**Glass display cabinet, sold flat**

**Who and why**
- For households that show and protect crockery, models and collections. Contents must be visible from the front and both sides and kept from knocks and most dust.
- Mid-priced: cost matters, and so does a neat front.
- 3,000 a year.

**Size**
- At most 900 mm wide, 460 mm deep with handles, and 1,150 mm high.
- Three display levels, each at least 680 x 300 mm, for objects 220 mm tall. The upper two can be moved 50 mm up or down.
- 80 mm clear underneath for cleaning.
- At most 40 kg empty.
- Every packed panel lies within 1,000 x 450 mm.

**Doors**
- Hinged and glazed. They sweep at most 400 mm in front of the body and open at least 100 degrees.
- They stay shut unlocked and open with a pull of at most 12 N.
- They come off without tools.
- Gaps round them are at most 5 mm, and within 1 mm of each other.

**Loads**
- 15 kg, evenly spread, on each level and on the top, with at most 3 mm of sag.
- A 120 N push on a shut door or a side pane.
- A 40 N push at the handle once a door is fully open.
- Two people lift the empty cabinet by its top and slide it into place.
- Broken glass must fall into blunt pieces.

**Where it stands**
- Dry rooms, wiped with a damp cloth.
- Floors up to 6 mm out of level.
- Against a wall, with a skirting board up to 20 mm thick. It is tied to the wall at two points, which together hold 150 N.

**Assembly and making**
- Two adults build it at home with hexagon keys and a screwdriver; the wall fixing may need a drill.
- The maker is a sheet metal works. Dedicated dies are affordable only for small pieces; large panels must run on its general machines.
- Glass is bought ready to fit.

# The design

**What the loads come to**

Four loads of 15 kg and a body of about 33 kg make 93 kg, or 230 N a leg. Slid into place empty, with friction of 0.5 and two feet dragging, a foot sees 33 x 9.81 x 0.5 / 2 = 81 N. Lifted by the top, each corner carries about 81 N. The program loads each panel with 200 N and each wall plate with 100 N, about a third above the brief; the sums here use the brief's loads. The sheet is DC01, which yields near 230 MPa; I allow 138.

**Two doors set the width**

One door across the front would sweep some 730 mm, so there are two. In a body 900 wide they would sweep about 405 mm and still miss the limit. At 801 wide each door is 370.7 mm and sweeps 355 mm, handle included. The body is 400 deep, 416 with handles, and 1,015 high. Level faces stand at 150, 445 and 725 mm. The least clear height is 250 mm, in the top bay under the door catches.

**A body that packs flat**

A welded box cannot be packed flat. I split the body into two leg frames, two glazed sides, a floor, a top and a back. A one-piece back would be 753 mm wide and too big for the parcel, so it is two halves of 377 mm, flanged and screwed together. The largest panel is then a side, 895 x 399 mm.

Legs screwed under the floor would put the foot's 8.6 N m into a few screws in thin sheet. Instead, two legs and a cross rail of 20 x 20 x 1.2 S235 tube are welded into an H. Each leg runs on upward as a spigot, with 100 mm inside a folded post. The foot's moment becomes a pair of forces of about 86 N. The post's short side stands on the cross rail and passes the weight down. Gussets of 1.5 mm tie the rails together from below and stop the legs dropping out in a lift. The back stops sideways racking.

**Holding glass without drilling it**

A square tube post would need separate beads on both faces of the pane. A folded 0.8 mm channel has a long outer side that is itself the lip, and it laps the side pane by 8.7 mm. A 1.5 mm strip closes the channel and carries the threads for shelf clips and glass retainers.

Panes are 3 mm toughened glass, which breaks into blunt pieces. At 1.18 m² in all, 4 mm would add 3 kg. Soft TPE channels keep the edges off the steel. A side pane stands in the bottom rail, six small angles press it to the lips, and the top rail shuts it in. A door pane goes in from behind and is held by two screwed strips.

**Shelves that stay flat**

A 5 mm glass shelf on a 770 mm span sags 5 x 147 x 770³ / (384 x 70,000 x 3,604) = 3.5 mm, which fails. At 6 mm it would pass but weigh 4 kg. A folded 0.8 mm steel tray, 20 mm deep with a hat section under its middle, weighs about 2.6 kg. As a beam with I near 16,000 mm⁴ it sags 0.3 mm; the face between its edges adds to that. The top is built the same way, and the floor is 30 mm deep.

Each shelf rests on four screwed clips, with three nuts at each corner 60 mm apart.

**Doors on pins**

Butt hinges would need screws in a 24 mm frame and a tool to remove the door. I use 6 mm pins. The lower one stands in the front rail on its collar. The upper one is sprung and enters the top by 5.4 mm. A finger on a cross pin draws it down 9 mm, and the door comes off. Each 6.4 mm pivot hole stands 0.2 mm off the axis, so that the door's weight takes up the play and hangs square.

Two 4 N pot magnets a door are both stop and catch. They act at almost the handle's radius, so the pull is about 8 N. The upper pair sits on a 160 mm bracket, because the top's 0.8 mm lip must take the push: 120 N x 13.4 mm over 160 mm of lip gives 94 MPa.

The door opens to 118 degrees, where its face meets the post. That contact is only 11.8 mm from the axis, so 40 N at the handle becomes 40 x 353 / 11.8 = 1,200 N. Plates of 1.5 mm back the stile at both hinge corners, and a shoe and a bracket guide the pins at two levels. A stay would avoid this force, but it adds a linkage to each door.

**Threads in thin sheet**

A 0.8 mm sheet holds one pitch of an M5 thread. Every machine screw in the sheet therefore has a nut: 52 rivet nuts, set after coating, and 30 weld nuts where panels must meet face to face.

**Making it at 3,000 a year**

Large panels, posts and stiles are laser cut and folded. Their returns are short enough for a gooseneck punch, and the trays' end lips stop 70 mm short of front and rear to let it in. Gussets, clips, retainers, handles and door rails are needed by the thousand and are small enough for dies. Tube is sawn and drilled. Frames are welded before powder coating and glazed after it.

Glass, screws, nuts, magnets, washers, spring pins, retaining clips, levelling feet and wall fixings are bought.

**Order of assembly**

The works welds, coats, sets the rivet nuts, glazes the sides and doors, and fits the catches and upper pins. At home the buyer:
1. slides the sides over the leg frames and screws on the gussets;
2. screws in the back halves;
3. lowers the floor over the tongues of the side rails, and screws on the top;
4. fits clips and shelves;
5. levels the cabinet and ties it to the wall;
6. hangs the doors.

**Check against the brief**

- Overall size: met, 801 x 416 x 1,015 mm.
- Levels: met. The shelves are 780 x 346 mm, the least height is 250 mm with the shelves at their middle holes, and they move 60 mm either way.
- Clear underneath: met, nearly 95 mm under the gussets' screw heads.
- Mass: met, about 33 kg bare and 34 kg coated.
- Packed panels: met, 895 x 400 mm at most. The handles make each door 18 mm thicker in its parcel.
- Sweep and opening angle: met, 355 mm and 118 degrees.
- Pull: met by calculation, 8 N. Holding shut is to be tested, as the coat weakens the magnets.
- Doors off without tools: met.
- Gaps: met as drawn, not yet shown for built cabinets. Sides and centre are 4.0 mm, top and bottom 3.6. That leaves 0.6 mm of the allowed spread for folds, welds, coat and play at the screws, which must be added up before release. The pin's collar and a 1.6 mm washer set the bottom gap; on a 0.8 mm washer, with a door 1.2 mm taller, it would be 2.8 and the spread 1.2. Handles wrapped round the stiles' edges would leave only 1.6 between them, so they are welded to the stiles' faces, flush with the edges. There is no seal, so some dust gets in; whether most stays out is to be tested, and if it doesn't, soft strips must cover the gaps from behind, at the sides as well as the centre.
- 15 kg a level and on the top: sag estimated at 1 mm or less; to be tested. With the shelf's own weight, a clip sees about 116 MPa.
- 120 N on a shut door: 94 MPa in the top's lip; to be tested. On a side pane: to be tested at the middle retainers.
- 40 N on an open door: to be tested. This is the weakest spot. The stop is sized for 45 N; a harder shove would bend the hinge corners, and a flung door can mark the coat. A thin pad is needed there, and isn't in the model yet. At the handle, 40 N x 10 mm over 50 mm of the stile's 0.8 mm face gives 75 MPa.
- Lifting: estimated at 73 MPa at the top rails' lugs; to be tested. Rails of 1.5 mm would see near 130 MPa there, and a jerk could bend them and drop the cabinet, so they are 2 mm thick: 130 x (1.5 / 2)² = 73 MPa, for some 0.15 kg more. Sliding: 16 MPa in the leg, and 81 N x 14 mm gives about 106 MPa in a foot's M6 stud wound out 6 mm; the plastic insert's hold is to be tested.
- Blunt breakage: met by toughened glass.
- Uneven floor: met, 8 mm of adjustment with 12 mm of thread still engaged.
- Wall tie: 75 N x 18.5 mm on a 120 x 1.5 mm plate gives 31 MPa, met for the plates; the back's 0.8 mm flange above them and the hold in the wall are to be tested. Over a 60 mm plate that flange would see 218 MPa, so the plates are 120 mm wide, for 31 x (1.5 / 0.8)² = 109 MPa. That holds only if they stay straight, so their lower edge is folded in, toward the back, to spread the screw's pull. Across a 20 mm skirting board the 60 mm screw still fills its 38 mm plug.
- Home tools: met, with hexagon keys, a cross-head screwdriver and a drill for the wall.
- Damp cloth: the powder coat suits it; most screws and the rivet nuts are only blackened, so their rusting is to be tested, with zinc plating as the remedy.
- Cost: not costed; to be worked out at 3,000 a year before release.

design.py (build123d, millimetres) builds the pieces and their assembly, and ends with product, the parts list, where each made piece names the folder of its shop programs. Its other words: bodies: what moves as one, the first standing still; joins: how the copies of a body hold; joints: a tree, each at 0 in the pose drawn; holds_by: the pair that keeps a setting, or hand, or load; stops: copies that meet at the end of a range; springs: their two ends; order: each copy with the way it comes from, and how far; show: about six seconds of the product at work; comes_out: pulls right out; carries: the load of its use; yearly: how many are made in a year; spec: the ratings, loads, sizes and flows of such a product; turn: leaves its place by turning; aside: pushed off its place meanwhile. Part 1 of 2:

FILE: design.py
"""Flat-pack steel display cabinet with two glazed doors, glazed sides and two shelves."""
from math import acos, atan2, degrees, hypot

from build123d import *


BOTH = (-1, 1)
ON = (Align.CENTER, Align.CENTER, Align.MIN)
UNDER = (Align.CENTER, Align.CENTER, Align.MAX)

# Body
WIDTH, DEPTH, HEIGHT = 801, 400, 1015
FLOOR_Z, LOWER_BAY, MIDDLE_BAY = 150, 295, 280
SHELF_Z = (FLOOR_Z + LOWER_BAY, FLOOR_Z + LOWER_BAY + MIDDLE_BAY)
EDGE = 20  # folded edge of the top and the shelves
BODY_TOP = HEIGHT - EDGE
SHEET, PLATE = 0.8, 1.5  # thickness of panels and frames, and of fittings
BEND = 2 * SHEET  # outside radius of a fold
CORNER = 2  # radius at the corners of fittings

# Threads. The sheet is too thin to hold them and takes no drawn collars on the brake, so each screw has a nut
M4, M5 = 4, 5
M4_CLEAR, M5_CLEAR = 4.8, 5.8  # ISO 273 coarse, so that the panels can be squared
M4_SEAT, M5_SEAT = 6.2, 7.2  # holes for rivet nuts, with room for the coat
M4_HEAD, M4_RIM, M5_HEAD, M5_RIM = 9, 0.8, 10, 1  # their flat heads, on which the screwed pieces bear
RIVNUT_THREAD_L, RIVNUT_WALL, RIVNUT_BULGE = 6, 1, 1.5
WELD_NUT_W, WELD_NUT_H, WELD_NUT_HOLE = 7, 3.5, 5  # DIN 928 M4
SEAM_NUT_W, SEAM_NUT_H = 9, 4.2  # DIN 928 M5, welded behind the sheet so that the body's panels meet face to face
TAPPING_D, TAPPING_L, TAPPING_CLEAR, TAPPING_PILOT = 2.9, 6.5, 3.4, 2.4  # the retainers' ST2.9 screws cut their thread in the strip

# Leg frames and feet
TUBE, TUBE_R = 20, 2
TUBE_WALL = 1.2
LEG_X, LEG_Y, LEG_Z = 388, 188, 10  # middle of a leg's lower end
LEG_L, HANG_HOLE, HANG_Z = 190, 6, 175  # a leg ends as a spigot under the post's lowest screw, with a hole for the coating hook
BASE_Z = 100  # underside of the rails
CROSS_L = 2 * LEG_X - TUBE
GUSSET_REACH, GUSSET_BACK, GUSSET_IN = 58, 9, 2  # its tip, its edge and its line of screws, from the leg's axis
GUSSET_HOLES = (28, 50)  # button heads stand proud of both, as the plate is too thin to countersink
GUSSET_TIP, GUSSET_NOTCH = 6, 12
GLIDE_D, GLIDE_H, GLIDE_R, GLIDE_HEX, INSERT_RIM = 18, 5, 1, 10, 2
GLIDE_THREAD, GLIDE_PITCH, GLIDE_STUD = 6, 1, 20  # M6 stud; 12 stay in the insert when it is turned 8 out
INSERT_L, INSERT_CORE, RIB_T, RIB_Z = 18, 14, 1, (4, 9, 14)
INSERT_GRIP = 0.04  # the insert's ribs are 0.4 a side larger than the tube's bore, and are drawn pressed in
GLIDE_TOP = LEG_Z - INSERT_RIM

# Glazing
GLASS, LINER_WALL, LINER_H, LINER_R = 3, 1.5, 7.5, 1
FIN_H, FIN_T, FIN_PITCH = 1.5, 0.5, 2  # fins on a liner's back centre the pane, and fold where the frame is tight
LINER_W, LINER_BACK = GLASS + 2 * LINER_WALL, LINER_WALL + FIN_H
SQUEEZE = 0.3  # by which the glass spreads a liner, and a retainer presses it back
GLAZING_SQUEEZE = 0.5  # by which a glazing strip presses its liner and springs the stile
DOOR_PANE, SIDE_PANE = (335, 848), (346, 886)  # their edges lie inside the frames
UPRIGHT_LINER_L, CROSS_LINER_L = DOOR_PANE[1], 260

# Side frames; x counts outward from the leg's axis
SOCKET = TUBE / 2 + 0.5  # half the hollow of a post, with play for the folds and the coat
POST = SOCKET + SHEET  # half the width of a post
POST_SIDE, POST_L = 35, BODY_TOP - BASE_Z
WINDOW_Y = LEG_Y + POST - POST_SIDE
STRIP_Y = LEG_Y - SOCKET - PLATE  # open face of a post strip
HOLE_X, HOLE_PITCH, HOLE_DROP = -3, 60, 15  # three rivet nuts for each shelf, the middle one in use
HOLE_Z = [s * MIDDLE_BAY / 2 + i * HOLE_PITCH for s in BOTH for i in (-1, 0, 1)]  # from the strip's middle
STRIP_L, STRIP_Z = 888, sum(SHELF_Z) / 2 - EDGE - HOLE_DROP
TAB_L, TAB_PLAY, TAB_Z = 20, 0.4, (-415, 415)  # tabs on a strip's inner edge lie flush in notches of the post's short side
RETAINER_X, RETAINER_Z = -0.5, (-345, 0, 345)  # three small screws in each strip hold the pane's retainers
RETAINER_L, RETAINER_FOOT, RETAINER_LEG = 40, 12, 9
LEDGE = 12  # of the bottom rail, under the floor
PEG_W, PEG_H, PEG_SLOT, PEG_PLAY = 20, 5, 4, 0.4  # a tongue of that rail stands in a slot of the floor
TOP_RAIL_T, TOP_RAIL_H, TOP_RAIL_LIP, LUG_Z = 2, 20, 15, 970  # thicker than other fittings, as its lugs carry a lift
CLIP_W, CLIP_LEDGE, EYE, EYE_R = 13, 14, 7, 6  # shelf clips; the top rail's lugs have the same eye

# Trays and backs
FLOOR_W, FLOOR_D, SHELF_W, SHELF_D, TRAY_LIP = 772, 350, 780, 346, 15  # they clear the retainers' screws on their way in
FLOOR_H = FLOOR_Z - BASE_Z - TUBE
TOP_LIP, TOP_SCREW_Y, TOP_SCREW_DROP = 21.5, 115, 9
TOP_RAIL_X = WIDTH / 2 - TOP_LIP - LEG_X  # the top's end lips turn down on this face of the top rails, and are screwed sideways
SPIGOT_L = 15  # by which the top reaches into each front post
LIP_NOTCH = 70  # a tray's end lips stop short to let the brake's punch in
CORNER_GAP = 0.3
HAT_L, HAT_W, HAT_H, HAT_BRIM = 748, 40, 15, 12  # stiffener
BACK_W, BACK_Y, BACK_H = LEG_X - POST, LEG_Y - TUBE / 2 - M5_RIM - SHEET, POST_L  # a back half
BACK_FLANGE = 22
BACK_SCREW_X, BACK_SCREW_Z = (70, 300), (320, 780)

# Wall anchors against tipping; two screws and two plugs come with the cabinet
ANCHOR_X, ANCHOR_Z, ACCESS_D = 185, 975, 16  # each wall screw is driven from inside, through a hole in the back
ANCHOR_W, ANCHOR_H, ANCHOR_FOOT, ANCHOR_FOLD = 120, 34, 22, 12
ANCHOR_SLOT_W, ANCHOR_SLOT_L = 6.5, 15  # room for a drill that strays and for levelling; the head can't pass
WALL_SCREW_D, WALL_SCREW_L, WALL_SCREW_HEAD = 4, 60, 11  # long enough to reach its plug across a skirting board of 20
PLUG_D, PLUG_BORE, PLUG_L = 8, 3, 38

# Doors
SIDE_GAP, CENTRE_GAP = 4, 4
DOOR_W, DOOR_H, FRAME = LEG_X - POST - SIDE_GAP - CENTRE_GAP / 2, 867.8, 24
DOOR_T, STILE_BACK, RAIL_BACK, TONGUE_L = 18, 13, 7.4, 21
GLAZING_L, GLAZING_END, GLAZING_SLIT = 861, 20, 2  # glazing strip
GLAZING_SCREW_X, GLAZING_SCREW_Z = 7, (-360, -100, 100, 360)
HANDLE_W, HANDLE_H, HANDLE_OUT, HANDLE_R = 20, 50, 18, 10
HANDLE_T = 1.2
MAGNET_D, MAGNET_H, MAGNET_X, MAGNET_DROP = 10, 4.5, 9, 13  # pot magnets stop and hold the doors
MAGNET_THREAD, MAGNET_STUD, MAGNET_HOLE = 3, 7, 3.4  # M3 stud
CATCH_W, CATCH_FOOT = 160, 18  # it spreads a push on the doors along the top's lip
DOOR_X = (DOOR_W + CENTRE_GAP) / 2
DOOR_Y = -FLOOR_D / 2 - MAGNET_H - SHEET - DOOR_T  # front face, shut against the magnets

# Pivots
PIVOT_IN, PIVOT_BACK = 7.5, 7  # from the door's edge and face
PIVOT_X, PIVOT_Y = DOOR_X + DOOR_W / 2 - PIVOT_IN, DOOR_Y + PIVOT_BACK
PIN_D, PIN_HOLE, PIN_CHAMFER, LOWER_PIN_L = 6, 6.4, 0.5, 32
PIVOT_SET = (PIN_HOLE - PIN_D) / 2  # each pivot hole stands off the axis by its play, so that the door's weight pulls it square
COLLAR_D, COLLAR_H, WASHER_D, WASHER_H = 10, 2, 12, 1.6
DOOR_BOTTOM = BASE_Z + TUBE + COLLAR_H + WASHER_H
DOOR_Z, DOOR_TOP = DOOR_BOTTOM + DOOR_H / 2, DOOR_BOTTOM + DOOR_H
BRACKET_W, BRACKET_H, SHOE_H, RAIL_HOLE = 11, 32, 10, 6.8
PIVOT_PLATE_L, BRACKET_DROP = 48, SHEET + PLATE  # bracket and shoe stand on a plate in the door's rail
UPPER_PIN_L, PIN_OUT = 52, 9
LEVER_D, LEVER_BORE, LEVER_L = 3, 1.8, 26  # ISO 8752 spring pin, by which a finger pulls the upper pin down
LEVER_GRIP = 0.08  # it is 0.4 larger than its drilled hole, and is drawn pressed in
LEVER_DROP, LEVER_SLOT, LEVER_CLEAR = 38, 4, 5  # under the door's top edge; its slots in stile and glazing strip
GROOVE_D, GROOVE_W, RING_D, RING_H = 5, 0.75, 11, 0.7  # DIN 6799 size 5
GROOVE_DROP = PIN_OUT + BRACKET_DROP + PLATE
RING_Z = DOOR_TOP - BRACKET_DROP - PLATE - RING_H
SPRING_D, SPRING_WIRE, SPRING_COILS, SPRING_FREE = 8, 0.7, 12, 36
SPRING_L = BRACKET_H - 2 * PLATE - RING_H  # fitted


def folded(*corners, t=SHEET):
    """Section of a sheet that lies left of a line with square corners; its inside radius is its thickness."""
    ways = [(Vector(b) - Vector(a)).normalized() for a, b in zip(corners, corners[1:])]
    left = [Vector(), *[Vector(-w.Y, w.X) * t / 2 for w in ways], Vector()]
    with BuildSketch() as section:
        with BuildLine():
            FilletPolyline([Vector(c) + a + b for c, a, b in zip(corners, left, left[1:])], radius=1.5 * t)
        trace(line_width=t)
    return section.sketch


def pierce(plane, d, points, depth=2 * PLATE):
    """Holes through the wall that lies at a plane."""
    with Locations(plane), Locations(*points):
        Hole(d / 2, depth)


def square_tube():
    with BuildSketch() as section:
        RectangleRounded(TUBE, TUBE, TUBE_R)
        offset(amount=-TUBE_WALL, mode=Mode.SUBTRACT)
    return section.sketch


def make_leg():
    with BuildPart() as leg:
        extrude(square_tube(), LEG_L)
        pierce(Plane.XZ.offset(TUBE / 2), HANG_HOLE, [(0, HANG_Z)])
    return leg.part


def make_cross_rail():
    """Pivot holes on top, gusset holes below, holes for the back on the inner face."""
    with BuildPart() as rail:
        with BuildSketch(Plane.YZ):
            add(square_tube())
        extrude(amount=CROSS_L / 2, both=True)
        pierce(Plane.XY.offset(TUBE / 2), PIN_HOLE, [(s * (PIVOT_X - PIVOT_SET), PIVOT_Y + LEG_Y) for s in BOTH])
        pierce(Plane.XY.offset(-TUBE / 2), M5_SEAT, [(s * (LEG_X - x), GUSSET_IN) for s in BOTH for x in GUSSET_HOLES])
        pierce(Plane.XZ.offset(-TUBE / 2), M5_SEAT, [(s * x, 0) for s in BOTH for x in BACK_SCREW_X])
    return rail.part


def make_gusset():
    """Ties a cross rail to a side rail from below; the origin is on the leg's axis."""
    arm = [(GUSSET_NOTCH, -GUSSET_BACK), (GUSSET_REACH, -GUSSET_BACK), (GUSSET_REACH, GUSSET_TIP)]
    with BuildPart() as gusset:
        with BuildSketch() as outline:
            Polygon((GUSSET_NOTCH, GUSSET_NOTCH), *arm, *[(y, x) for x, y in arm[::-1]], align=None)
            fillet(outline.vertices(), CORNER)
        extrude(amount=PLATE)
        pierce(Plane.XY, M5_CLEAR, [p for a in GUSSET_HOLES for p in ((a, GUSSET_IN), (GUSSET_IN, a))])
    return gusset.part


def post(hand):
    """Channel round the leg's spigot; its long outer side is the lip for the pane."""
    with BuildPart() as channel:
        with BuildSketch():
            add(folded((POST, POST - POST_SIDE), (POST, POST), (-POST, POST), (-POST, STRIP_Y - LEG_Y)))
        extrude(amount=POST_L)
        with Locations((-POST, 0, 0)):  # notch that sits on the cross rail
            Box(2 * BEND, POST_SIDE, TUBE, align=ON, mode=Mode.SUBTRACT)
        with Locations(*[(-POST, STRIP_Y - LEG_Y, STRIP_Z - BASE_Z + z) for z in TAB_Z]):  # notches for the strip's tabs
            Box(2 * BEND, 2 * PLATE, TAB_L + TAB_PLAY, mode=Mode.SUBTRACT)
        pierce(Plane.YZ.offset(-POST), M5_CLEAR, [(0, z - BASE_Z) for z in BACK_SCREW_Z])
        if hand < 0:
            mirror(about=Plane.XZ, mode=Mode.REPLACE)
    return channel.part


def make_right_hand_post():
    return post(1)


def make_left_hand_post():
    return post(-1)


def make_post_strip():
    """Closes a post, and carries the shelf clips and the glass retainers; it fits either way up, but only with its tabs inward."""
    with BuildPart() as strip:
        Box(2 * SOCKET, PLATE, STRIP_L, align=(Align.CENTER, Align.MIN, Align.CENTER))
        with Locations(*[(-SOCKET, 0, z) for z in TAB_Z]):
            Box(SHEET, PLATE, TAB_L, align=(Align.MAX, Align.MIN, Align.CENTER))
        pierce(Plane.XZ, M4_SEAT, [(HOLE_X, z) for z in (*HOLE_Z, LUG_Z - STRIP_Z, STRIP_Z - LUG_Z)])
        pierce(Plane.XZ, TAPPING_PILOT, [(RETAINER_X, z) for z in RETAINER_Z])
    return strip.part


def make_glass_retainer():  # screwed on once the side pane lies on the posts' lips
    face = SOCKET - LINER_W
    with BuildPart() as retainer:
        with BuildSketch():
            add(folded((face, -RETAINER_LEG), (face, 0), (face - RETAINER_FOOT, 0)))
        extrude(amount=RETAINER_L / 2, both=True)
        fillet(retainer.edges().filter_by(Axis.X).group_by(Axis.Y)[0], CORNER)
        fillet(retainer.edges().filter_by(Axis.Y).group_by(Axis.X)[0], CORNER)
        pierce(Plane.XZ, TAPPING_CLEAR, [(RETAINER_X, 0)])
    return retainer.part


def make_side_bottom_rail():
    """Channel in which the pane stands; its ledge carries the floor, and a tongue left unbent pegs it."""
    relief = TUBE - BEND - SHEET
    with BuildPart() as rail:
        with BuildSketch(Plane.XZ):
            add(folded((-POST - LEDGE, TUBE - SHEET), (-POST, TUBE - SHEET), (-POST, 0), (POST, 0), (POST, FLOOR_Z - BASE_Z)))
        extrude(amount=STRIP_Y, both=True)
        with Locations(*[(POST, s * STRIP_Y, 0) for s in BOTH]):  # notches for the posts' lips
            Box(2 * BEND, 2 * (STRIP_Y - WINDOW_Y), FLOOR_Z, align=ON, mode=Mode.SUBTRACT)
        with Locations((SHEET / 2 - POST, 0, relief)):
            Box(2 * (LEDGE + SHEET), PEG_W + 2 * BEND, TUBE, align=ON, mode=Mode.SUBTRACT)
            Box(SHEET, PEG_W, TUBE + PEG_H - relief, align=ON)
        fillet(rail.edges().filter_by(Axis.X).group_by(Axis.Z)[-2], 2 * CORNER)
        pierce(Plane.XY, M5_SEAT, [(-GUSSET_IN, s * (LEG_Y - y)) for s in BOTH for y in GUSSET_HOLES])
    return rail.part


def make_side_top_rail():
    """Shuts the pane in and carries the top; a lug at each end is screwed to a post strip."""
    outer, end, eye = SOCKET + TOP_RAIL_T, STRIP_Y - M4_RIM, LUG_Z - BODY_TOP
    with BuildPart() as rail:
        with BuildSketch(Plane.YZ.offset(HOLE_X)):
            add(folded((end, eye - EYE), (end, 0), (-end, 0), (-end, eye - EYE), t=TOP_RAIL_T))
        extrude(amount=CLIP_W / 2, both=True)
        fillet(rail.edges().filter_by(Axis.Y).group_by(Axis.Z)[0], EYE_R)
        with Locations((TOP_RAIL_X, 0, 0)):  # relief for the inner wall's fold
            Box(4 * TOP_RAIL_T, 2 * (end - 3 * PLATE), TOP_RAIL_H, mode=Mode.SUBTRACT)
        with BuildSketch(Plane.XZ):
            add(folded((outer, -TOP_RAIL_H), (outer, 0), (TOP_RAIL_X, 0), (TOP_RAIL_X, -TOP_RAIL_LIP), t=TOP_RAIL_T))
        extrude(amount=end - 4 * PLATE, both=True)
        with Locations(((outer + TOP_RAIL_X) / 2, 0, 0)):  # the web runs on to the lugs
            Box(outer - TOP_RAIL_X - 4 * TOP_RAIL_T, 2 * (end - 3 * PLATE), TOP_RAIL_T, align=UNDER)
        with Locations(*[(outer, s * end, 0) for s in BOTH]):  # notches for the posts' lips
            Box(4 * TOP_RAIL_T, 2 * (end - WINDOW_Y + SHEET), TOP_RAIL_H, align=UNDER, mode=Mode.SUBTRACT)
        for s in BOTH:
            pierce(Plane.XZ.offset(s * end), M4_CLEAR, [(HOLE_X, eye)])
        pierce(Plane.YZ.offset(TOP_RAIL_X), M5_CLEAR, [(s * TOP_SCREW_Y, -TOP_SCREW_DROP) for s in BOTH])
    return rail.part


def back(hand):
    """Half of the back; its flanges lie against the post, the top and the other half."""
    screw_y = LEG_Y - BACK_Y
    with BuildPart() as panel:
        with BuildSketch(Plane.YZ.offset(BEND)):
            add(folded((BACK_FLANGE, BACK_H), (0, BACK_H), (0, 0)))
        extrude(amount=BACK_W - 2 * BEND)
        with BuildSketch(Plane.XY.offset(TUBE + BEND)):
            add(folded((0, BACK_FLANGE), (0, 0), (BACK_W, 0), (BACK_W, BACK_FLANGE)))
        extrude(amount=BACK_H - TUBE - 2 * BEND)
        for x in (0, BACK_W):
            pierce(Plane.YZ.offset(x), M5_CLEAR, [(screw_y, z - BASE_Z) for z in BACK_SCREW_Z])
        pierce(Plane.XZ, M5_CLEAR, [(x, TUBE / 2) for x in BACK_SCREW_X])
        pierce(Plane.XZ, ACCESS_D, [(ANCHOR_X, ANCHOR_Z - BASE_Z)])
        pierce(Plane.XY.offset(BACK_H), M5_CLEAR, [(x, screw_y) for x in BACK_SCREW_X])
        if hand < 0:
            mirror(about=Plane.YZ, mode=Mode.REPLACE)
    return panel.part


def make_left_back():
    return back(-1)


def make_right_back():
    return back(1)


def make_anchor_plate():  # hangs under the back's top flange; its slotted leg lies against the wall, and a folded edge keeps it straight
    with BuildPart() as plate:
        with BuildSketch(Plane.YZ):
            add(folded((-ANCHOR_FOLD, -ANCHOR_H), (0, -ANCHOR_H), (0, 0), (-ANCHOR_FOOT, 0), t=PLATE))
        extrude(amount=ANCHOR_W / 2, both=True)
        fillet(plate.edges().filter_by(Axis.Z).group_by(Axis.Y)[1], 2 * CORNER)
        with BuildSketch(Plane.XZ), Locations((0, ANCHOR_Z - BODY_TOP + SHEET)):
            SlotOverall(ANCHOR_SLOT_L, ANCHOR_SLOT_W, rotation=90)
        extrude(amount=PLATE, mode=Mode.SUBTRACT)
    return plate.part


def tray(w, d, h, lip):
    """Sheet with its face at z = 0 and four edges folded down and in."""
    def section(half):
        return folded((half - lip, -h), (half, -h), (half, 0), (-half, 0), (-half, -h), (lip - half, -h))

    with BuildPart() as panel:
        with BuildSketch(Plane.XZ):
            add(section(w / 2))
        extrude(amount=d / 2 - BEND, both=True)
        with Locations(*[(0, s * d / 2, -h) for s in BOTH]):
            Box(w, 2 * LIP_NOTCH, 2 * BEND, mode=Mode.SUBTRACT)
        with BuildSketch(Plane.YZ):
            add(section(d / 2))
        extrude(amount=w / 2 - BEND, both=True)
        with BuildSketch(Plane.XY.offset(-BEND)):  # the walls run on to close the corners
            with GridLocations(0, d - SHEET, 1, 2):
                Rectangle(w, SHEET)
            with GridLocations(w - SHEET, 0, 2, 1):
                Rectangle(SHEET, d - 2 * (SHEET + CORNER_GAP))
        extrude(amount=2 * BEND - h)
        with Locations((0, 0, -h)), GridLocations(w - SHEET, d - LIP_NOTCH, 2, 2):  # and down beside the end lips
            Box(SHEET, LIP_NOTCH - 2 * (SHEET + CORNER_GAP), BEND, align=ON)
    return panel.part


def make_top():
    flange_x = LEG_X + TOP_RAIL_X
    with BuildPart() as top:
        add(tray(WIDTH, DEPTH, EDGE, TOP_LIP))
        with BuildSketch(Plane.XZ):
            add(folded((flange_x, -EDGE - 2 * TOP_SCREW_DROP), (flange_x, -EDGE), (LEG_X, -EDGE)))
            mirror(about=Plane.YZ)
        extrude(amount=DEPTH / 2 - LIP_NOTCH, both=True)
        fillet(top.edges().filter_by(Axis.X).group_by(Axis.Z)[0], 2 * CORNER)
        for s in BOTH:
            pierce(Plane.YZ.offset(s * flange_x), M5_CLEAR, [(e * TOP_SCREW_Y, -EDGE - TOP_SCREW_DROP) for e in BOTH])
        lips = Plane.XY.offset(-EDGE)
        pierce(lips, PIN_HOLE, [(s * (PIVOT_X + PIVOT_SET), PIVOT_Y) for s in BOTH])
        pierce(lips, M5_CLEAR, [(s * x, LEG_Y) for s in BOTH for x in BACK_SCREW_X])
    return top.part


def make_top_spigot():  # holds a front post against the thrust of its door; a jig locates it by the hole
    half = TUBE / 2
    with BuildPart() as spigot:
        with BuildSketch(Plane.YZ):
            add(folded((half, -SPIGOT_L), (half, 0), (-half, 0), (-half, -SPIGOT_L), t=PLATE))
        extrude(amount=half, both=True)
        fillet(spigot.edges().filter_by(Axis.Y).group_by(Axis.Z)[0], 2 * CORNER)
        pierce(Plane.XY, M4_CLEAR, [(0, 0)])
    return spigot.part


def make_floor():
    with BuildPart() as floor:
        add(tray(FLOOR_W, FLOOR_D, FLOOR_H, TRAY_LIP))
        with BuildSketch(Plane.XY.offset(-FLOOR_H)), GridLocations(2 * (LEG_X - POST) + SHEET, 0, 2, 1):
            RectangleRounded(PEG_SLOT, PEG_W + PEG_PLAY, SHEET / 2)
        extrude(amount=SHEET, mode=Mode.SUBTRACT)
        pierce(Plane.XZ.offset(FLOOR_D / 2), MAGNET_HOLE, [(s * MAGNET_X, -FLOOR_H / 2) for s in BOTH])
    return floor.part


def make_shelf():
    return tray(SHELF_W, SHELF_D, EDGE, TRAY_LIP)

def make_stiffener():
    """Hat section under the middle of a tray."""
    half = [(HAT_W / 2, -HAT_H), (HAT_W / 2, -SHEET), (HAT_W / 2 + HAT_BRIM, -SHEET)]
    with BuildPart() as hat:
        with BuildSketch(Plane.YZ):
            add(folded(*[(-y, z) for y, z in half[::-1]], *half))
        extrude(amount=HAT_L / 2, both=True)
    return hat.part

def make_shelf_clip():
    """A ledge for the shelf, with a round tail that is screwed to the post."""
    with BuildPart() as clip:
        with BuildSketch(Plane.YZ):
            add(folded((0, -HOLE_DROP - EYE), (0, 0), (-CLIP_LEDGE, 0), t=PLATE))
        extrude(amount=CLIP_W / 2, both=True)
        fillet(clip.edges().filter_by(Axis.Y).group_by(Axis.Z)[0], EYE_R)
        fillet(clip.edges().filter_by(Axis.Z).group_by(Axis.Y)[0], CORNER)
        pierce(Plane.XZ, M4_CLEAR, [(0, -HOLE_DROP)])
    return clip.part


def make_catch_bracket():  # hangs from the top's front lip and carries two magnets
    with BuildPart() as bracket:
        with BuildSketch(Plane.YZ):
            add(folded((PLATE, -MAGNET_DROP - EYE), (PLATE, SHEET + PLATE), (-CATCH_FOOT, SHEET + PLATE), t=PLATE))
        extrude(amount=CATCH_W / 2, both=True)
        fillet(bracket.edges().filter_by(Axis.Y).group_by(Axis.Z)[0], CORNER)
        pierce(Plane.XZ, MAGNET_HOLE, [(s * MAGNET_X, -MAGNET_DROP) for s in BOTH])
    return bracket.part


def lever_slots(width):
    """One at each end, so that the piece fits either door; the stile's slot stops the lever when the pin is flush."""
    middle = DOOR_H / 2 - LEVER_DROP - (PIN_OUT + LEVER_D - LEVER_SLOT) / 2
    with BuildSketch(Plane.XZ.offset(-DOOR_T)) as slots, Locations(*[(PIVOT_IN, s * middle) for s in BOTH]):
        SlotCenterToCenter(PIN_OUT, width, rotation=90)
    return slots.sketch


def make_door_stile():
    """Channel that opens toward the pane; the origin is on the door's edge and face."""
    with BuildPart() as stile:
        with BuildSketch():
            add(folded((STILE_BACK, DOOR_T), (0, DOOR_T), (0, 0), (FRAME, 0)))
        extrude(amount=DOOR_H / 2, both=True)
        pierce(Plane.XZ.offset(-DOOR_T), WELD_NUT_HOLE, [(GLAZING_SCREW_X, z) for z in GLAZING_SCREW_Z])
        extrude(lever_slots(LEVER_SLOT), SHEET, mode=Mode.SUBTRACT)
    return stile.part


def make_door_rail():
    """Lies between the stiles; its web runs on to close their ends."""
    with BuildPart() as rail:
        with BuildSketch(Plane.YZ):
            add(folded((0, FRAME), (0, 0), (DOOR_T, 0), (DOOR_T, RAIL_BACK)))
        extrude(amount=DOOR_W / 2 - FRAME, both=True)
        with Locations((0, DOOR_T / 2, 0)):
            Box(DOOR_W - 2 * SHEET, DOOR_T - 2 * BEND, SHEET, align=ON)
            with GridLocations(DOOR_W - 2 * SHEET - TONGUE_L, 0, 2, 1):
                Box(TONGUE_L, DOOR_T - 2 * SHEET, SHEET, align=ON)
        corners = rail.edges().filter_by(Axis.Z).group_by(Axis.X)
        fillet(corners[0] + corners[-1], SHEET)
        pierce(Plane.XY, RAIL_HOLE, [(s * (DOOR_W / 2 - PIVOT_IN), PIVOT_BACK) for s in BOTH])
    return rail.part


def make_glazing_strip():  # its foot presses the pane to the stile, and its unbent ends centre it
    web, foot = STILE_BACK + BEND, 2 * SHEET + LINER_W - GLAZING_SQUEEZE
    with BuildPart() as strip:
        with BuildSketch():
            add(folded((FRAME - SHEET, foot), (web, foot), (web, DOOR_T + SHEET), (BEND, DOOR_T + SHEET)))
        extrude(amount=GLAZING_L / 2, both=True)
        with Locations(*[(web, 0, s * GLAZING_L / 2) for s in BOTH]):
            Box(FRAME, 2 * (foot + BEND), 2 * (GLAZING_END + GLAZING_SLIT), mode=Mode.SUBTRACT)
        with Locations(*[(web - SHEET / 2, DOOR_T / 2, s * (GLAZING_L - GLAZING_END) / 2) for s in BOTH]):
            Box(SHEET, DOOR_T - 2 * BEND, GLAZING_END)
        pierce(Plane.XZ.offset(-DOOR_T), M4_CLEAR, [(GLAZING_SCREW_X, z) for z in GLAZING_SCREW_Z])
        extrude(lever_slots(LEVER_CLEAR), -SHEET, mode=Mode.SUBTRACT)
    return strip.part


def make_handle():
    """Stands on the face of the meeting stile, flush with its edge, and is welded at both ends of its foot."""
    with BuildPart() as handle:
        with BuildSketch():
            add(folded((STILE_BACK, 0), (0, 0), (0, -HANDLE_OUT), (HANDLE_W, -HANDLE_OUT), t=HANDLE_T))
        extrude(amount=HANDLE_H / 2, both=True)
        fillet(handle.edges().filter_by(Axis.Y).group_by(Axis.X)[-2], CORNER)
        fillet(handle.edges().filter_by(Axis.Y).group_by(Axis.X)[-1], HANDLE_R)
    return handle.part


def make_pivot_plate():  # doubles a door's rail, or the top's lip, round a pin; its nose backs the stile where it meets the post
    end, rear = BEND + PIVOT_PLATE_L, DOOR_T - BEND
    with BuildPart() as plate:
        with BuildSketch() as outline:
            with Locations((-PIVOT_IN, -PIVOT_BACK)):
                Polygon((BEND, SHEET), (TONGUE_L, SHEET), (FRAME - SHEET, BEND), (end, BEND), (end, rear), (BEND, rear), align=None)
            fillet(outline.vertices(), CORNER)
        extrude(amount=PLATE / 2, both=True)
        pierce(Plane.XY, PIN_HOLE, [(0, 0)])
    return plate.part


def bearing(height):
    """Guides a pin at two levels inside the hinge stile; the face that lies on the pivot plate is at z = 0."""
    tip, web = SHEET - PIVOT_BACK, DOOR_T - SHEET - PIVOT_BACK
    with BuildPart() as bracket:
        with BuildSketch(Plane.YZ):
            add(folded((tip, 0), (web, 0), (web, height), (tip, height), t=PLATE))
        extrude(amount=BRACKET_W / 2, both=True)
        fillet(bracket.edges().filter_by(Axis.Z).group_by(Axis.Y)[0], CORNER)
        Hole(PIN_HOLE / 2)
    return bracket.part


def make_pivot_bracket():  # for the upper pin
    return bearing(BRACKET_H)


def make_pivot_shoe():  # for the lower pin
    return bearing(SHOE_H)


def make_lower_pin():
    with BuildPart() as pin:
        Cylinder(PIN_D / 2, LOWER_PIN_L)
        chamfer(pin.edges().filter_by(GeomType.CIRCLE), PIN_CHAMFER)
        Cylinder(COLLAR_D / 2, COLLAR_H)
    return pin.part


def make_upper_pin():  # sprung pin with a groove for its clip and a cross hole for its lever
    with BuildPart() as pin:
        Cylinder(PIN_D / 2, UPPER_PIN_L, align=UNDER)
        chamfer(pin.edges().filter_by(GeomType.CIRCLE), PIN_CHAMFER)
        with Locations((0, 0, -GROOVE_DROP - GROOVE_W)):
            add(ring(RING_D, GROOVE_D, GROOVE_W), mode=Mode.SUBTRACT)
        pierce(Plane.XZ, LEVER_D, [(0, -PIN_OUT - LEVER_DROP)], PIN_D)
    return pin.part


def ring(outside, bore, height):
    with BuildPart() as sleeve:
        Cylinder(outside / 2, height, align=ON)
        Hole(bore / 2)
    return sleeve.part


def make_pin_spring():
    return ring(SPRING_D, SPRING_D - 2 * SPRING_WIRE, SPRING_L)


def liner(length):
    """Soft channel; the edge of the glass lies at x = 0."""
    with BuildPart() as channel:
        with BuildSketch() as section:
            with Locations((LINER_H / 2 - LINER_WALL, 0)):
                Rectangle(LINER_H, LINER_W)
            fillet(section.vertices().group_by(Axis.X)[0], LINER_R)
            with Locations((-LINER_WALL - FIN_H / 2, 0)), GridLocations(0, FIN_PITCH, 1, 2):
                Rectangle(FIN_H, FIN_T)
            Rectangle(LINER_H, GLASS - SQUEEZE, align=(Align.MIN, Align.CENTER), mode=Mode.SUBTRACT)
        extrude(amount=length / 2, both=True)
    return channel.part


def make_upright_liner():
    return liner(UPRIGHT_LINER_L)


def make_cross_liner():
    return liner(CROSS_LINER_L)


def make_pane(w, h):
    with BuildPart() as pane:
        Box(w, GLASS, h)
    return pane.part


def make_insert():
    with BuildPart() as insert:
        with BuildSketch():
            RectangleRounded(TUBE, TUBE, TUBE_R)
        extrude(amount=-INSERT_RIM)
        Box(INSERT_CORE, INSERT_CORE, INSERT_L, align=ON)
        with BuildSketch(*[Plane.XY.offset(z) for z in RIB_Z]):
            RectangleRounded(TUBE, TUBE, TUBE_R)
            offset(amount=INSERT_GRIP - TUBE_WALL)
        extrude(amount=RIB_T)
        Hole(GLIDE_THREAD / 2)
    return insert.part


def make_glide():
    with BuildPart() as glide:
        Cylinder(GLIDE_D / 2, GLIDE_H, align=ON)
        fillet(glide.edges().filter_by(GeomType.CIRCLE), GLIDE_R)
        with BuildSketch():
            RegularPolygon(GLIDE_HEX / 2, 6, major_radius=False)
        extrude(amount=GLIDE_TOP)
        Cylinder(GLIDE_THREAD / 2, GLIDE_TOP + GLIDE_STUD, align=ON)
    return glide.part


def make_magnet():
    with BuildPart() as magnet:
        Cylinder(MAGNET_D / 2, MAGNET_H, align=ON)
        Cylinder(MAGNET_THREAD / 2, MAGNET_STUD, align=UNDER)
    return magnet.part


def make_rivet_nut(d, seat, head, rim, grip):  # its knurl is left off
    """As set: its shank has filled the hole and bulged behind it, and the thread lies beyond the bulge."""
    with BuildPart() as nut:
        Cylinder(head / 2, rim, align=ON)
        Cylinder(seat / 2, grip, align=UNDER)
        with Locations((0, 0, -grip)):
            Cylinder(d / 2 + 2 * RIVNUT_WALL, RIVNUT_BULGE, align=UNDER)
            Cylinder(d / 2 + RIVNUT_WALL, RIVNUT_BULGE + RIVNUT_THREAD_L, align=UNDER)
        Hole(d / 2)
    return nut.part


def make_weld_nut(d, width, height):
    with BuildPart() as nut:
        Box(width, width, height, align=UNDER)
        Hole(d / 2)
    return nut.part


def make_nut(flats=5.5, hexagon=2.4, collar=5.2, height=4):
    with BuildPart() as nut:
        with BuildSketch():
            RegularPolygon(flats / 2, 6, major_radius=False)
        extrude(amount=hexagon)
        Cylinder(collar / 2, height, align=ON)
        Hole(MAGNET_THREAD / 2)
    return nut.part


def make_e_clip(mouth=4.1):
    with BuildPart() as clip:
        add(ring(RING_D, GROOVE_D, RING_H))
        Box(RING_D, mouth, RING_H, align=(Align.MIN, Align.CENTER, Align.MIN), mode=Mode.SUBTRACT)
    return clip.part


def make_screw(d, length, head_d, head_h, point, key=0):
    """Button head with a socket for a hexagon key, which turns close beside glass and panels, or pan head with a cross recess."""
    with BuildPart() as screw:
        with BuildSketch(Plane.XZ) as half:
            Polygon((0, -length), ((d - point) / 2, -length), (d / 2, point - length), (d / 2, 0),
                    (head_d / 2, 0), (head_d / 2, head_h), (0, head_h), align=None)
            fillet(half.vertices().group_by(Axis.Y)[-1].sort_by(Axis.X)[-1], head_h / 2)
        revolve(axis=Axis.Z)
        with BuildSketch(Plane.XY.offset(head_h)):
            if key:
                RegularPolygon(key / 2, 6, major_radius=False)
            else:
                Rectangle(d, d / 5)
                Rectangle(d / 5, d)
        extrude(amount=-head_h / 2, mode=Mode.SUBTRACT)
    return screw.part


# Places. The second leg frame and the second side are the first ones turned about the cabinet's axis.
TURNS = (Rot(0, 0, 0), Rot(0, 0, 180))
RAILS = [turn * Pos(0, -LEG_Y, BASE_Z + TUBE / 2) for turn in TURNS]
LEGS = [turn * Pos(s * LEG_X, -LEG_Y) for turn in TURNS for s in BOTH]
GUSSETS = [leg * Pos(0, 0, BASE_Z - M5_RIM - PLATE) * Rot(0, 0, 90 * (i % 2)) for i, leg in enumerate(LEGS)]
SIDES = [turn * Pos(LEG_X, 0) for turn in TURNS]
STRIPS = [side * Pos(0, 0, STRIP_Z) * Rot(a, 0, 0) * Pos(0, STRIP_Y) for side in SIDES for a in (0, 180)]
RETAINERS = [strip * Pos(0, 0, z) for strip in STRIPS for z in RETAINER_Z]
CLIPS = [side * Pos(HOLE_X, 0, z - EDGE) * turn * Pos(0, STRIP_Y - M4_RIM) for z in SHELF_Z for side in SIDES for turn in TURNS]
DOORS = [Pos(s * DOOR_X, DOOR_Y, DOOR_Z) for s in BOTH]
STILES = [door * Rot(0, a + 180 * i, 0) * Pos(-DOOR_W / 2, 0) for i, door in enumerate(DOORS) for a in (0, 180)]  # hinge, meeting
PIVOTS = [Pos(s * PIVOT_X, PIVOT_Y) for s in BOTH]
PIVOT_AXES = [p * Rot(0, 180 * i, 0) for i, p in enumerate(PIVOTS)]  # x points to the cabinet's middle
SHOES = [Pos(s * (PIVOT_X + PIVOT_SET), PIVOT_Y, DOOR_BOTTOM + BRACKET_DROP) for s in BOTH]
BRACKETS = [Pos(s * (PIVOT_X - PIVOT_SET), PIVOT_Y, DOOR_TOP - BRACKET_DROP) * Rot(0, 180, 0) for s in BOTH]
DOOR_PLATES = [Pos(0, 0, DOOR_Z + s * ((DOOR_H - PLATE) / 2 - SHEET)) * axis * Pos(s * PIVOT_SET, 0) for axis in PIVOT_AXES for s in BOTH]
TOP_PLATES = [Pos(0, 0, BODY_TOP + SHEET + PLATE / 2) * axis * Pos(-PIVOT_SET, 0) for axis in PIVOT_AXES]
ANCHORS = [Pos(s * ANCHOR_X, DEPTH / 2) for s in BOTH]
SIDE_PANES = [side * Pos(SOCKET - LINER_W / 2, 0, BASE_Z + SHEET + LINER_BACK + SIDE_PANE[1] / 2) * Rot(0, 0, 90) for side in SIDES]
DOOR_PANES = [door * Pos(0, SHEET + LINER_W / 2, SHEET + LINER_BACK + (DOOR_PANE[1] - DOOR_H) / 2) for door in DOORS]
PANES = [(p, *SIDE_PANE) for p in SIDE_PANES] + [(p, *DOOR_PANE) for p in DOOR_PANES]
MAGNETS = [(Pos(s * MAGNET_X, -FLOOR_D / 2, z) * Rot(90, 0, 0), wall)
           for z, wall in ((FLOOR_Z - FLOOR_H / 2, SHEET), (BODY_TOP - MAGNET_DROP, PLATE)) for s in BOTH]


def seats(name, places, holes):
    return [(f"{name}-{n}", place * hole) for n, place in enumerate(places, 1) for hole in holes]


def over(seats, height=0):
    return [place * Pos(0, 0, height) for holder, place in seats]


def at(places, piece):
    return [place * piece for place in places]


# A seat is the copy that holds a nut and a place on its face, with z toward the screw's head.
FROM_BELOW, FROM_FRONT, FROM_REAR = Rot(180, 0, 0), Rot(90, 0, 0), Rot(-90, 0, 0)
FRAME_SEATS = seats("Cross rail", RAILS, [Pos(s * (LEG_X - x), GUSSET_IN, -TUBE / 2) * FROM_BELOW for s in BOTH for x in GUSSET_HOLES])
BACK_SEATS = seats("Cross rail", RAILS, [Pos(s * x, TUBE / 2) * FROM_REAR for s in BOTH for x in BACK_SCREW_X])
SIDE_SEATS = seats("Side bottom rail", SIDES, [Pos(-GUSSET_IN, s * (LEG_Y - y), BASE_Z) * FROM_BELOW for s in BOTH for y in GUSSET_HOLES])
FLANGE_SEATS = [(holder, Pos(x, LEG_Y, z) * Rot(0, a, 0)) for z in BACK_SCREW_Z for holder, x, a in (
    ("Left-hand post-2", POST - LEG_X, 90), ("Left back-1", 0, 90), ("Right-hand post-1", LEG_X - POST, -90))]
TOP_END_SEATS = seats("Side top rail", SIDES, [Pos(TOP_RAIL_X, s * TOP_SCREW_Y, BODY_TOP - TOP_SCREW_DROP) * Rot(0, -90, 0) for s in BOTH])
TOP_REAR_SEATS = [("Top-1", Pos(s * x, LEG_Y, BODY_TOP) * FROM_BELOW) for s in BOTH for x in BACK_SCREW_X]
SHELF_SEATS = seats("Post strip", STRIPS, [Pos(HOLE_X, 0, z) * FROM_FRONT for z in HOLE_Z])
LUG_SEATS = seats("Post strip", [side * Pos(HOLE_X, 0, LUG_Z) * turn for side in SIDES for turn in TURNS], [Pos(0, STRIP_Y) * FROM_FRONT])
GLAZING_SEATS = seats("Door stile", STILES, [Pos(GLAZING_SCREW_X, DOOR_T, z) * FROM_REAR for z in GLAZING_SCREW_Z])
NUTS = {"Rivet nut": SHELF_SEATS + LUG_SEATS, "Tube nut": FRAME_SEATS + BACK_SEATS, "Panel nut": SIDE_SEATS,
        "Seam nut": FLANGE_SEATS + TOP_REAR_SEATS + TOP_END_SEATS, "Weld nut": GLAZING_SEATS}

GUSSET_SCREWS = over(FRAME_SEATS + SIDE_SEATS, M5_RIM + PLATE)
BACK_SCREWS = over(BACK_SEATS[4:], M5_RIM + SHEET) + over(FLANGE_SEATS, SHEET)  # the leg frames are alike; the front one's inner nuts stay empty
TOP_END_SCREWS, TOP_REAR_SCREWS = over(TOP_END_SEATS, SHEET), over(TOP_REAR_SEATS, SHEET)
LUG_SCREWS = over(LUG_SEATS, M4_RIM + TOP_RAIL_T)
CLIP_SCREWS = [clip * Pos(0, -PLATE, -HOLE_DROP) * FROM_FRONT for clip in CLIPS]
RETAINER_SCREWS = [retainer * Pos(RETAINER_X, -SHEET) * FROM_FRONT for retainer in RETAINERS]
GLAZING_SCREWS = over(GLAZING_SEATS, SHEET)
SCREWS = {"Body screw": GUSSET_SCREWS + BACK_SCREWS + TOP_END_SCREWS + TOP_REAR_SCREWS, "Small screw": LUG_SCREWS,
          "Clip screw": CLIP_SCREWS, "Retainer screw": RETAINER_SCREWS, "Door screw": GLAZING_SCREWS}


if __name__ == "__main__":
    assembly = Compound(children=[
        *at(RAILS, make_cross_rail()),  # Cross rail
        *at([leg * Pos(0, 0, LEG_Z) for leg in LEGS], make_leg()),  # Leg
        *at([leg * Pos(0, 0, LEG_Z) for leg in LEGS], make_insert()),  # Tube insert
        *at(LEGS, make_glide()),  # Glide
        *at(GUSSETS, make_gusset()),  # Gusset
        *at([side * Pos(0, LEG_Y, BASE_Z) for side in SIDES], make_right_hand_post()),  # Right-hand post
        *at([side * Pos(0, -LEG_Y, BASE_Z) for side in SIDES], make_left_hand_post()),  # Left-hand post
        *at(STRIPS, make_post_strip()),  # Post strip
        *at([side * Pos(0, 0, BASE_Z) for side in SIDES], make_side_bottom_rail()),  # Side bottom rail
        *at([side * Pos(0, 0, BODY_TOP) for side in SIDES], make_side_top_rail()),  # Side top rail
        *at(SIDE_PANES, make_pane(*SIDE_PANE)),  # Side pane
        *at(RETAINERS, make_glass_retainer()),  # Glass retainer
        Pos(0, BACK_Y, BASE_Z) * make_left_back(),  # Left back-1
        Pos(0, BACK_Y, BASE_Z) * make_right_back(),  # Right back-1
        *at([a * Pos(0, 0, BODY_TOP - SHEET) for a in ANCHORS], make_anchor_plate()),  # Anchor plate
        Pos(0, 0, FLOOR_Z) * make_floor(),  # Floor-1
        *at([Pos(0, 0, z) for z in SHELF_Z], make_shelf()),  # Shelf
        Pos(0, 0, HEIGHT) * make_top(),  # Top-1
        *at([leg * Pos(0, 0, BODY_TOP) for leg in LEGS[:2]], make_top_spigot()),  # Top spigot
        *at([Pos(0, 0, z - SHEET) for z in (FLOOR_Z, *SHELF_Z, HEIGHT)], make_stiffener()),  # Stiffener
        *at(CLIPS, make_shelf_clip()),  # Shelf clip

        Pos(0, -FLOOR_D / 2, BODY_TOP) * make_catch_bracket(),  # Catch bracket-1

        *at([place for place, wall in MAGNETS], make_magnet()),  # Magnet
        *at([place * FROM_BELOW * Pos(0, 0, wall) for place, wall in MAGNETS], make_nut()),  # Nut
        *at(STILES, make_door_stile()),  # Door stile
        *at([door * Rot(0, a, 0) * Pos(0, 0, -DOOR_H / 2) for door in DOORS for a in (0, 180)], make_door_rail()),  # Door rail
        *at(DOOR_PANES, make_pane(*DOOR_PANE)),  # Door pane
        *at([p * turn * Pos(-w / 2, 0, (h - UPRIGHT_LINER_L) / 2) for p, w, h in PANES for turn in TURNS], make_upright_liner()),  # Upright liner
        *at([p * Rot(0, s * 90, 0) * Pos(-h / 2, 0) for p, w, h in PANES for s in BOTH], make_cross_liner()),  # Cross liner
        *at(STILES, make_glazing_strip()),  # Glazing strip
        *at(STILES[1::2], make_handle()),  # Handle
        *at(DOOR_PLATES + TOP_PLATES, make_pivot_plate()),  # Pivot plate
        *at(BRACKETS, make_pivot_bracket()),  # Pivot bracket
        *at(SHOES, make_pivot_shoe()),  # Pivot shoe
        *at([p * Pos(0, 0, BASE_Z + TUBE + COLLAR_H / 2) for p in PIVOTS], make_lower_pin()),  # Lower pin
        *at([p * Pos(0, 0, DOOR_BOTTOM - WASHER_H) for p in PIVOTS], ring(WASHER_D, PIN_HOLE, WASHER_H)),  # Washer
        *at([p * Pos(0, 0, DOOR_TOP + PIN_OUT) for p in PIVOTS], make_upper_pin()),  # Upper pin
        *at([p * Pos(0, -PIN_D / 2, DOOR_TOP - LEVER_DROP) * FROM_REAR for p in PIVOTS], ring(LEVER_D + LEVER_GRIP, LEVER_BORE, LEVER_L)),  # Release pin
        *at([p * Pos(0, 0, RING_Z) * turn for p, turn in zip(PIVOTS, TURNS[::-1])], make_e_clip()),  # E-clip
        *at([p * Pos(0, 0, RING_Z - SPRING_L) for p in PIVOTS], make_pin_spring()),  # Pin spring
        *at(over(NUTS["Rivet nut"]), make_rivet_nut(M4, M4_SEAT, M4_HEAD, M4_RIM, PLATE)),  # Rivet nut
        *at(over(NUTS["Tube nut"]), make_rivet_nut(M5, M5_SEAT, M5_HEAD, M5_RIM, TUBE_WALL)),  # Tube nut
        *at(over(NUTS["Panel nut"]), make_rivet_nut(M5, M5_SEAT, M5_HEAD, M5_RIM, SHEET)),  # Panel nut
        *at(over(FLANGE_SEATS + TOP_REAR_SEATS, -SHEET) + over(TOP_END_SEATS, -TOP_RAIL_T), make_weld_nut(M5, SEAM_NUT_W, SEAM_NUT_H)),  # Seam nut
        *at(over(NUTS["Weld nut"], -SHEET), make_weld_nut(M4, WELD_NUT_W, WELD_NUT_H)),  # Weld nut
        *at(SCREWS["Body screw"], make_screw(M5, 12, 9.5, 2.75, 0.6, key=3)),  # Body screw
        *at(SCREWS["Small screw"], make_screw(M4, 12, 7.6, 2.2, 0.5, key=2.5)),  # Small screw
        *at(SCREWS["Clip screw"], make_screw(M4, 12, 7.6, 2.2, 0.5, key=2.5)),  # Clip screw
        *at(SCREWS["Retainer screw"], make_screw(TAPPING_D, TAPPING_L, 5.7, 1.65, 2, key=2)),  # Retainer screw
        *at(SCREWS["Door screw"], make_screw(M4, 8, 8, 3.1, 0.5)),  # Door screw
        *at([a * Pos(0, 0, ANCHOR_Z) * FROM_REAR for a in ANCHORS], ring(PLUG_D, PLUG_BORE, PLUG_L)),  # Wall plug
        *at([a * Pos(0, -PLATE, ANCHOR_Z) * FROM_FRONT for a in ANCHORS], make_screw(WALL_SCREW_D, WALL_SCREW_L, WALL_SCREW_HEAD, 2.5, 3)),  # Wall screw
    ])

# A door swings until the face of its stile, backed by the pivot plates, meets the rounded corner of the post.
# This stop is built for 16 N m, 45 N at the handle.
REACH = (LEG_X - POST + BEND - PIVOT_X, LEG_Y + POST - BEND + PIVOT_Y)
SWING = round(degrees(atan2(*REACH) + acos((PIVOT_BACK + BEND) / hypot(*REACH))), 1)
HANDS = ((1, "left", -1), (2, "right", 1))
SPRUNG = ("Upper pin", "E-clip", "Release pin")
UP, DOWN, FRONT, REAR = (0, 0, 1), (0, 0, -1), (0, -1, 0), (0, 1, 0)


def copies(name, n, each=2):
    """The copies of a piece in the nth frame, side, door or level."""
    return [f"{name}-{each * (n - 1) + i + 1}" for i in range(each)]


def put(names, way=UP, travel=40):
    return {"put": [names] if isinstance(names, str) else names, "from": way, "travel": travel}


def from_inside(name, place, way):
    """A fitting that is brought in through the front opening."""
    return {"put": [name], "path": [way, (-place.position.X / 2, 0, 0), (0, -DEPTH, 0)]}


def drive(places, inside=False):
    """The screws at these places, each along its own axis."""
    ways = [(f"{name}-{i}", place, [35 * round(v) for v in place.z_axis.direction])
            for name, screws in SCREWS.items() for i, place in enumerate(screws, 1) if place in places]
    return [from_inside(name, place, way) if inside else put(name, way) for name, place, way in ways]


def nuts(*holders, way=None):
    """The nuts of these copies, each along its own axis unless a way is given."""
    return [put(f"{name}-{i}", way or [round(v) for v in place.z_axis.direction])
            for name, held in NUTS.items() for i, (holder, place) in enumerate(held, 1) if holder in holders]


def tilt_in(group, x, z, shift, tilt=18):
    """A tray is wider than the opening: it comes in tilted and is laid down between the posts, turning about x, z."""
    return {"put": [f"@{group}"], "turn": {"at": (x, 0, z), "axis": FRONT, "angle": tilt}, "path": [(shift, 0, shift), (0, -DEPTH, 0)]}


def leg_frame(n, s):
    first, second = copies("Leg", n)
    return {"group": f"leg frame {n}", "steps": [
        put(f"Cross rail-{n}"), put(first, (s, 0, 0)), put(second, (-s, 0, 0)),
        *nuts(f"Cross rail-{n}"), put(copies("Tube insert", n), DOWN), put(copies("Glide", n), DOWN)]}


def lined(pane, n, way):
    (first, second), (lower, upper) = copies("Upright liner", n), copies("Cross liner", n)
    return {"group": f"pane {n}", "steps": [put(pane), put(first, way), put(second, [-v for v in way]), put(lower, DOWN), put(upper)]}


def side_frame(n, s):
    """The lined pane is laid on the posts' lips from the inner side and let down into the bottom rail; only then is it pressed."""
    first, second = copies("Post strip", n)
    left, right, top_rail = f"Left-hand post-{n}", f"Right-hand post-{n}", f"Side top rail-{n}"
    return {"group": f"side {n}", "steps": [
        {"group": f"post {n}", "steps": [put(left), *nuts(left, way=FRONT), put(second, (0, -s, 0))]},
        {"group": f"top rail {n}", "steps": [put(top_rail), *nuts(top_rail, way=DOWN)]},
        put(right), *nuts(right, way=FRONT), put(first, (0, s, 0)), put(f"Side bottom rail-{n}", (0, s, 0)), put(f"@post {n}", (0, s, 0)),
        *nuts(first, second, f"Side bottom rail-{n}"),
        lined(f"Side pane-{n}", n, (0, s, 0)), {"put": [f"@pane {n}"], "path": [(0, 0, TUBE + 2 * PEG_H), (s * 2 * TUBE, 0, 0)]},
        put(copies("Glass retainer", n, 6), (s, 0, 0)), *drive(RETAINER_SCREWS[6 * n - 6:6 * n]),
        put(f"@top rail {n}"), *drive(LUG_SCREWS[2 * n - 2:2 * n])]}


def door_leaf(n, s):
    hinge, meeting = copies("Door stile", n)
    inward = (-s, 0, 0)
    return {"group": f"door {n}", "steps": [
        {"group": f"stile {n}", "steps": [put(meeting), *nuts(meeting, way=(s, 0, 0)), put(f"Handle-{n}", FRONT)]},
        put(hinge), *nuts(hinge, way=inward), put([f"Pivot shoe-{n}", f"Pivot bracket-{n}"], inward),
        put(copies("Pivot plate", n), inward), put(copies("Door rail", n), inward), put(f"@stile {n}", inward),
        put(f"Pin spring-{n}", inward), put(f"Upper pin-{n}", UP, UPPER_PIN_L), put(f"E-clip-{n}", inward), put(f"Release pin-{n}", REAR),
        lined(f"Door pane-{n}", n + 2, (-1, 0, 0)),
        {"put": [f"@pane {n + 2}"], "path": [(0, 0, (DOOR_H - DOOR_PANE[1]) / 2 - SHEET - LINER_BACK), (0, 2 * DOOR_T, 0)]},
        put(copies("Glazing strip", n), REAR), *drive(GLAZING_SCREWS[8 * n - 8:8 * n])]}


def members(step):
    return [c for s in step["steps"] for c in members(s)] if "group" in step else [c for c in step["put"] if c[0] != "@"]


def thread(male, d, pitch, start, end):
    return [{"male": male, "d": d, "pitch": pitch, "from": (0, 0, start), "to": (0, 0, end)}]


def rivet_nut(d, pitch, grip):
    return {"bought": f"knurled blind rivet nut M{d}, flat head, grip {grip}", "material": "steel", "finish": "blackened steel",
            "set": True, "threads": thread(False, d, pitch, -grip - RIVNUT_BULGE, -grip - RIVNUT_BULGE - RIVNUT_THREAD_L)}


def weld_nut(d, pitch, height):
    return {"bought": f"square weld nut M{d}, DIN 928", "material": "steel", "finish": BLACK, "threads": thread(False, d, pitch, 0, -height)}


def made(names, material, finish):
    return {name: {"folder": name.lower().replace(" ", "_").replace("-", "_"), "material": material, "finish": finish} for name in names}


BLACK = "#1f1f22 paint"
product = {
    "name": "Steel and glass display cabinet",
    "yearly": 3000,
    "pieces": {
        **made(["Leg", "Cross rail"], "mild steel S235", BLACK),
        **made(["Right-hand post", "Left-hand post", "Post strip", "Side bottom rail", "Side top rail", "Gusset", "Left back",
                "Right back", "Anchor plate", "Floor", "Shelf", "Top", "Top spigot", "Stiffener", "Catch bracket", "Door stile",
                "Door rail", "Pivot plate", "Glazing strip", "Glass retainer", "Handle", "Pivot bracket", "Pivot shoe"], "steel DC01", BLACK),
        **made(["Shelf clip"], "steel DC01", "zinc steel"),
        **made(["Lower pin", "Upper pin"], "bolt steel 23MnB4", "zinc steel"),
        **made(["Pin spring"], "stainless steel 304", "stainless steel"),
        **made(["Upright liner", "Cross liner"], "TPE", "black rubber"),
        "Side pane": {"bought": "toughened glass pane %d x %d x %d" % (*SIDE_PANE, GLASS), "material": "glass", "finish": "clear"},
        "Door pane": {"bought": "toughened glass pane %d x %d x %d" % (*DOOR_PANE, GLASS), "material": "glass", "finish": "clear"},
        "Tube insert": {"bought": "ribbed threaded insert M6 for square tube 20 x 20 x 1.2", "material": "PA6", "finish": "black plastic",
                        "threads": thread(False, GLIDE_THREAD, GLIDE_PITCH, -INSERT_RIM, INSERT_L)},
        "Glide": {"bought": "levelling glide 18, steel stud M6 x 20", "material": "steel", "finish": "black plastic", "grams": 8,  # its pad is plastic
                  "threads": thread(True, GLIDE_THREAD, GLIDE_PITCH, GLIDE_TOP, GLIDE_TOP + GLIDE_STUD)},
        "Magnet": {"bought": "ferrite pot magnet 10 x 4.5 with M3 stud, 4 N", "material": "steel", "finish": "zinc steel", "grams": 2,
                   "threads": thread(True, MAGNET_THREAD, 0.5, 0, -MAGNET_STUD)},
        "Rivet nut": rivet_nut(M4, 0.7, PLATE),
        "Tube nut": rivet_nut(M5, 0.8, TUBE_WALL),
        "Panel nut": rivet_nut(M5, 0.8, SHEET),
        "Seam nut": weld_nut(M5, 0.8, SEAM_NUT_H),
        "Weld nut": weld_nut(M4, 0.7, WELD_NUT_H),
        "Nut": {"bought": "ISO10511 M3"},
        "Washer": {"bought": "flat washer 6.4 x 12 x 1.6", "material": "steel", "finish": "zinc steel"},
        "E-clip": {"bought": "DIN6799 5"},
        "Release pin": {"bought": "spring pin 3 x 26, ISO 8752", "material": "spring steel", "finish": "blackened steel"},  # its slit is left off
        "Body screw": {"bought": "ISO7380 M5x12", "finish": "blackened steel"},
        "Small screw": {"bought": "ISO7380 M4x12", "finish": "blackened steel"},
        "Clip screw": {"bought": "ISO7380 M4x12", "finish": "zinc steel"},
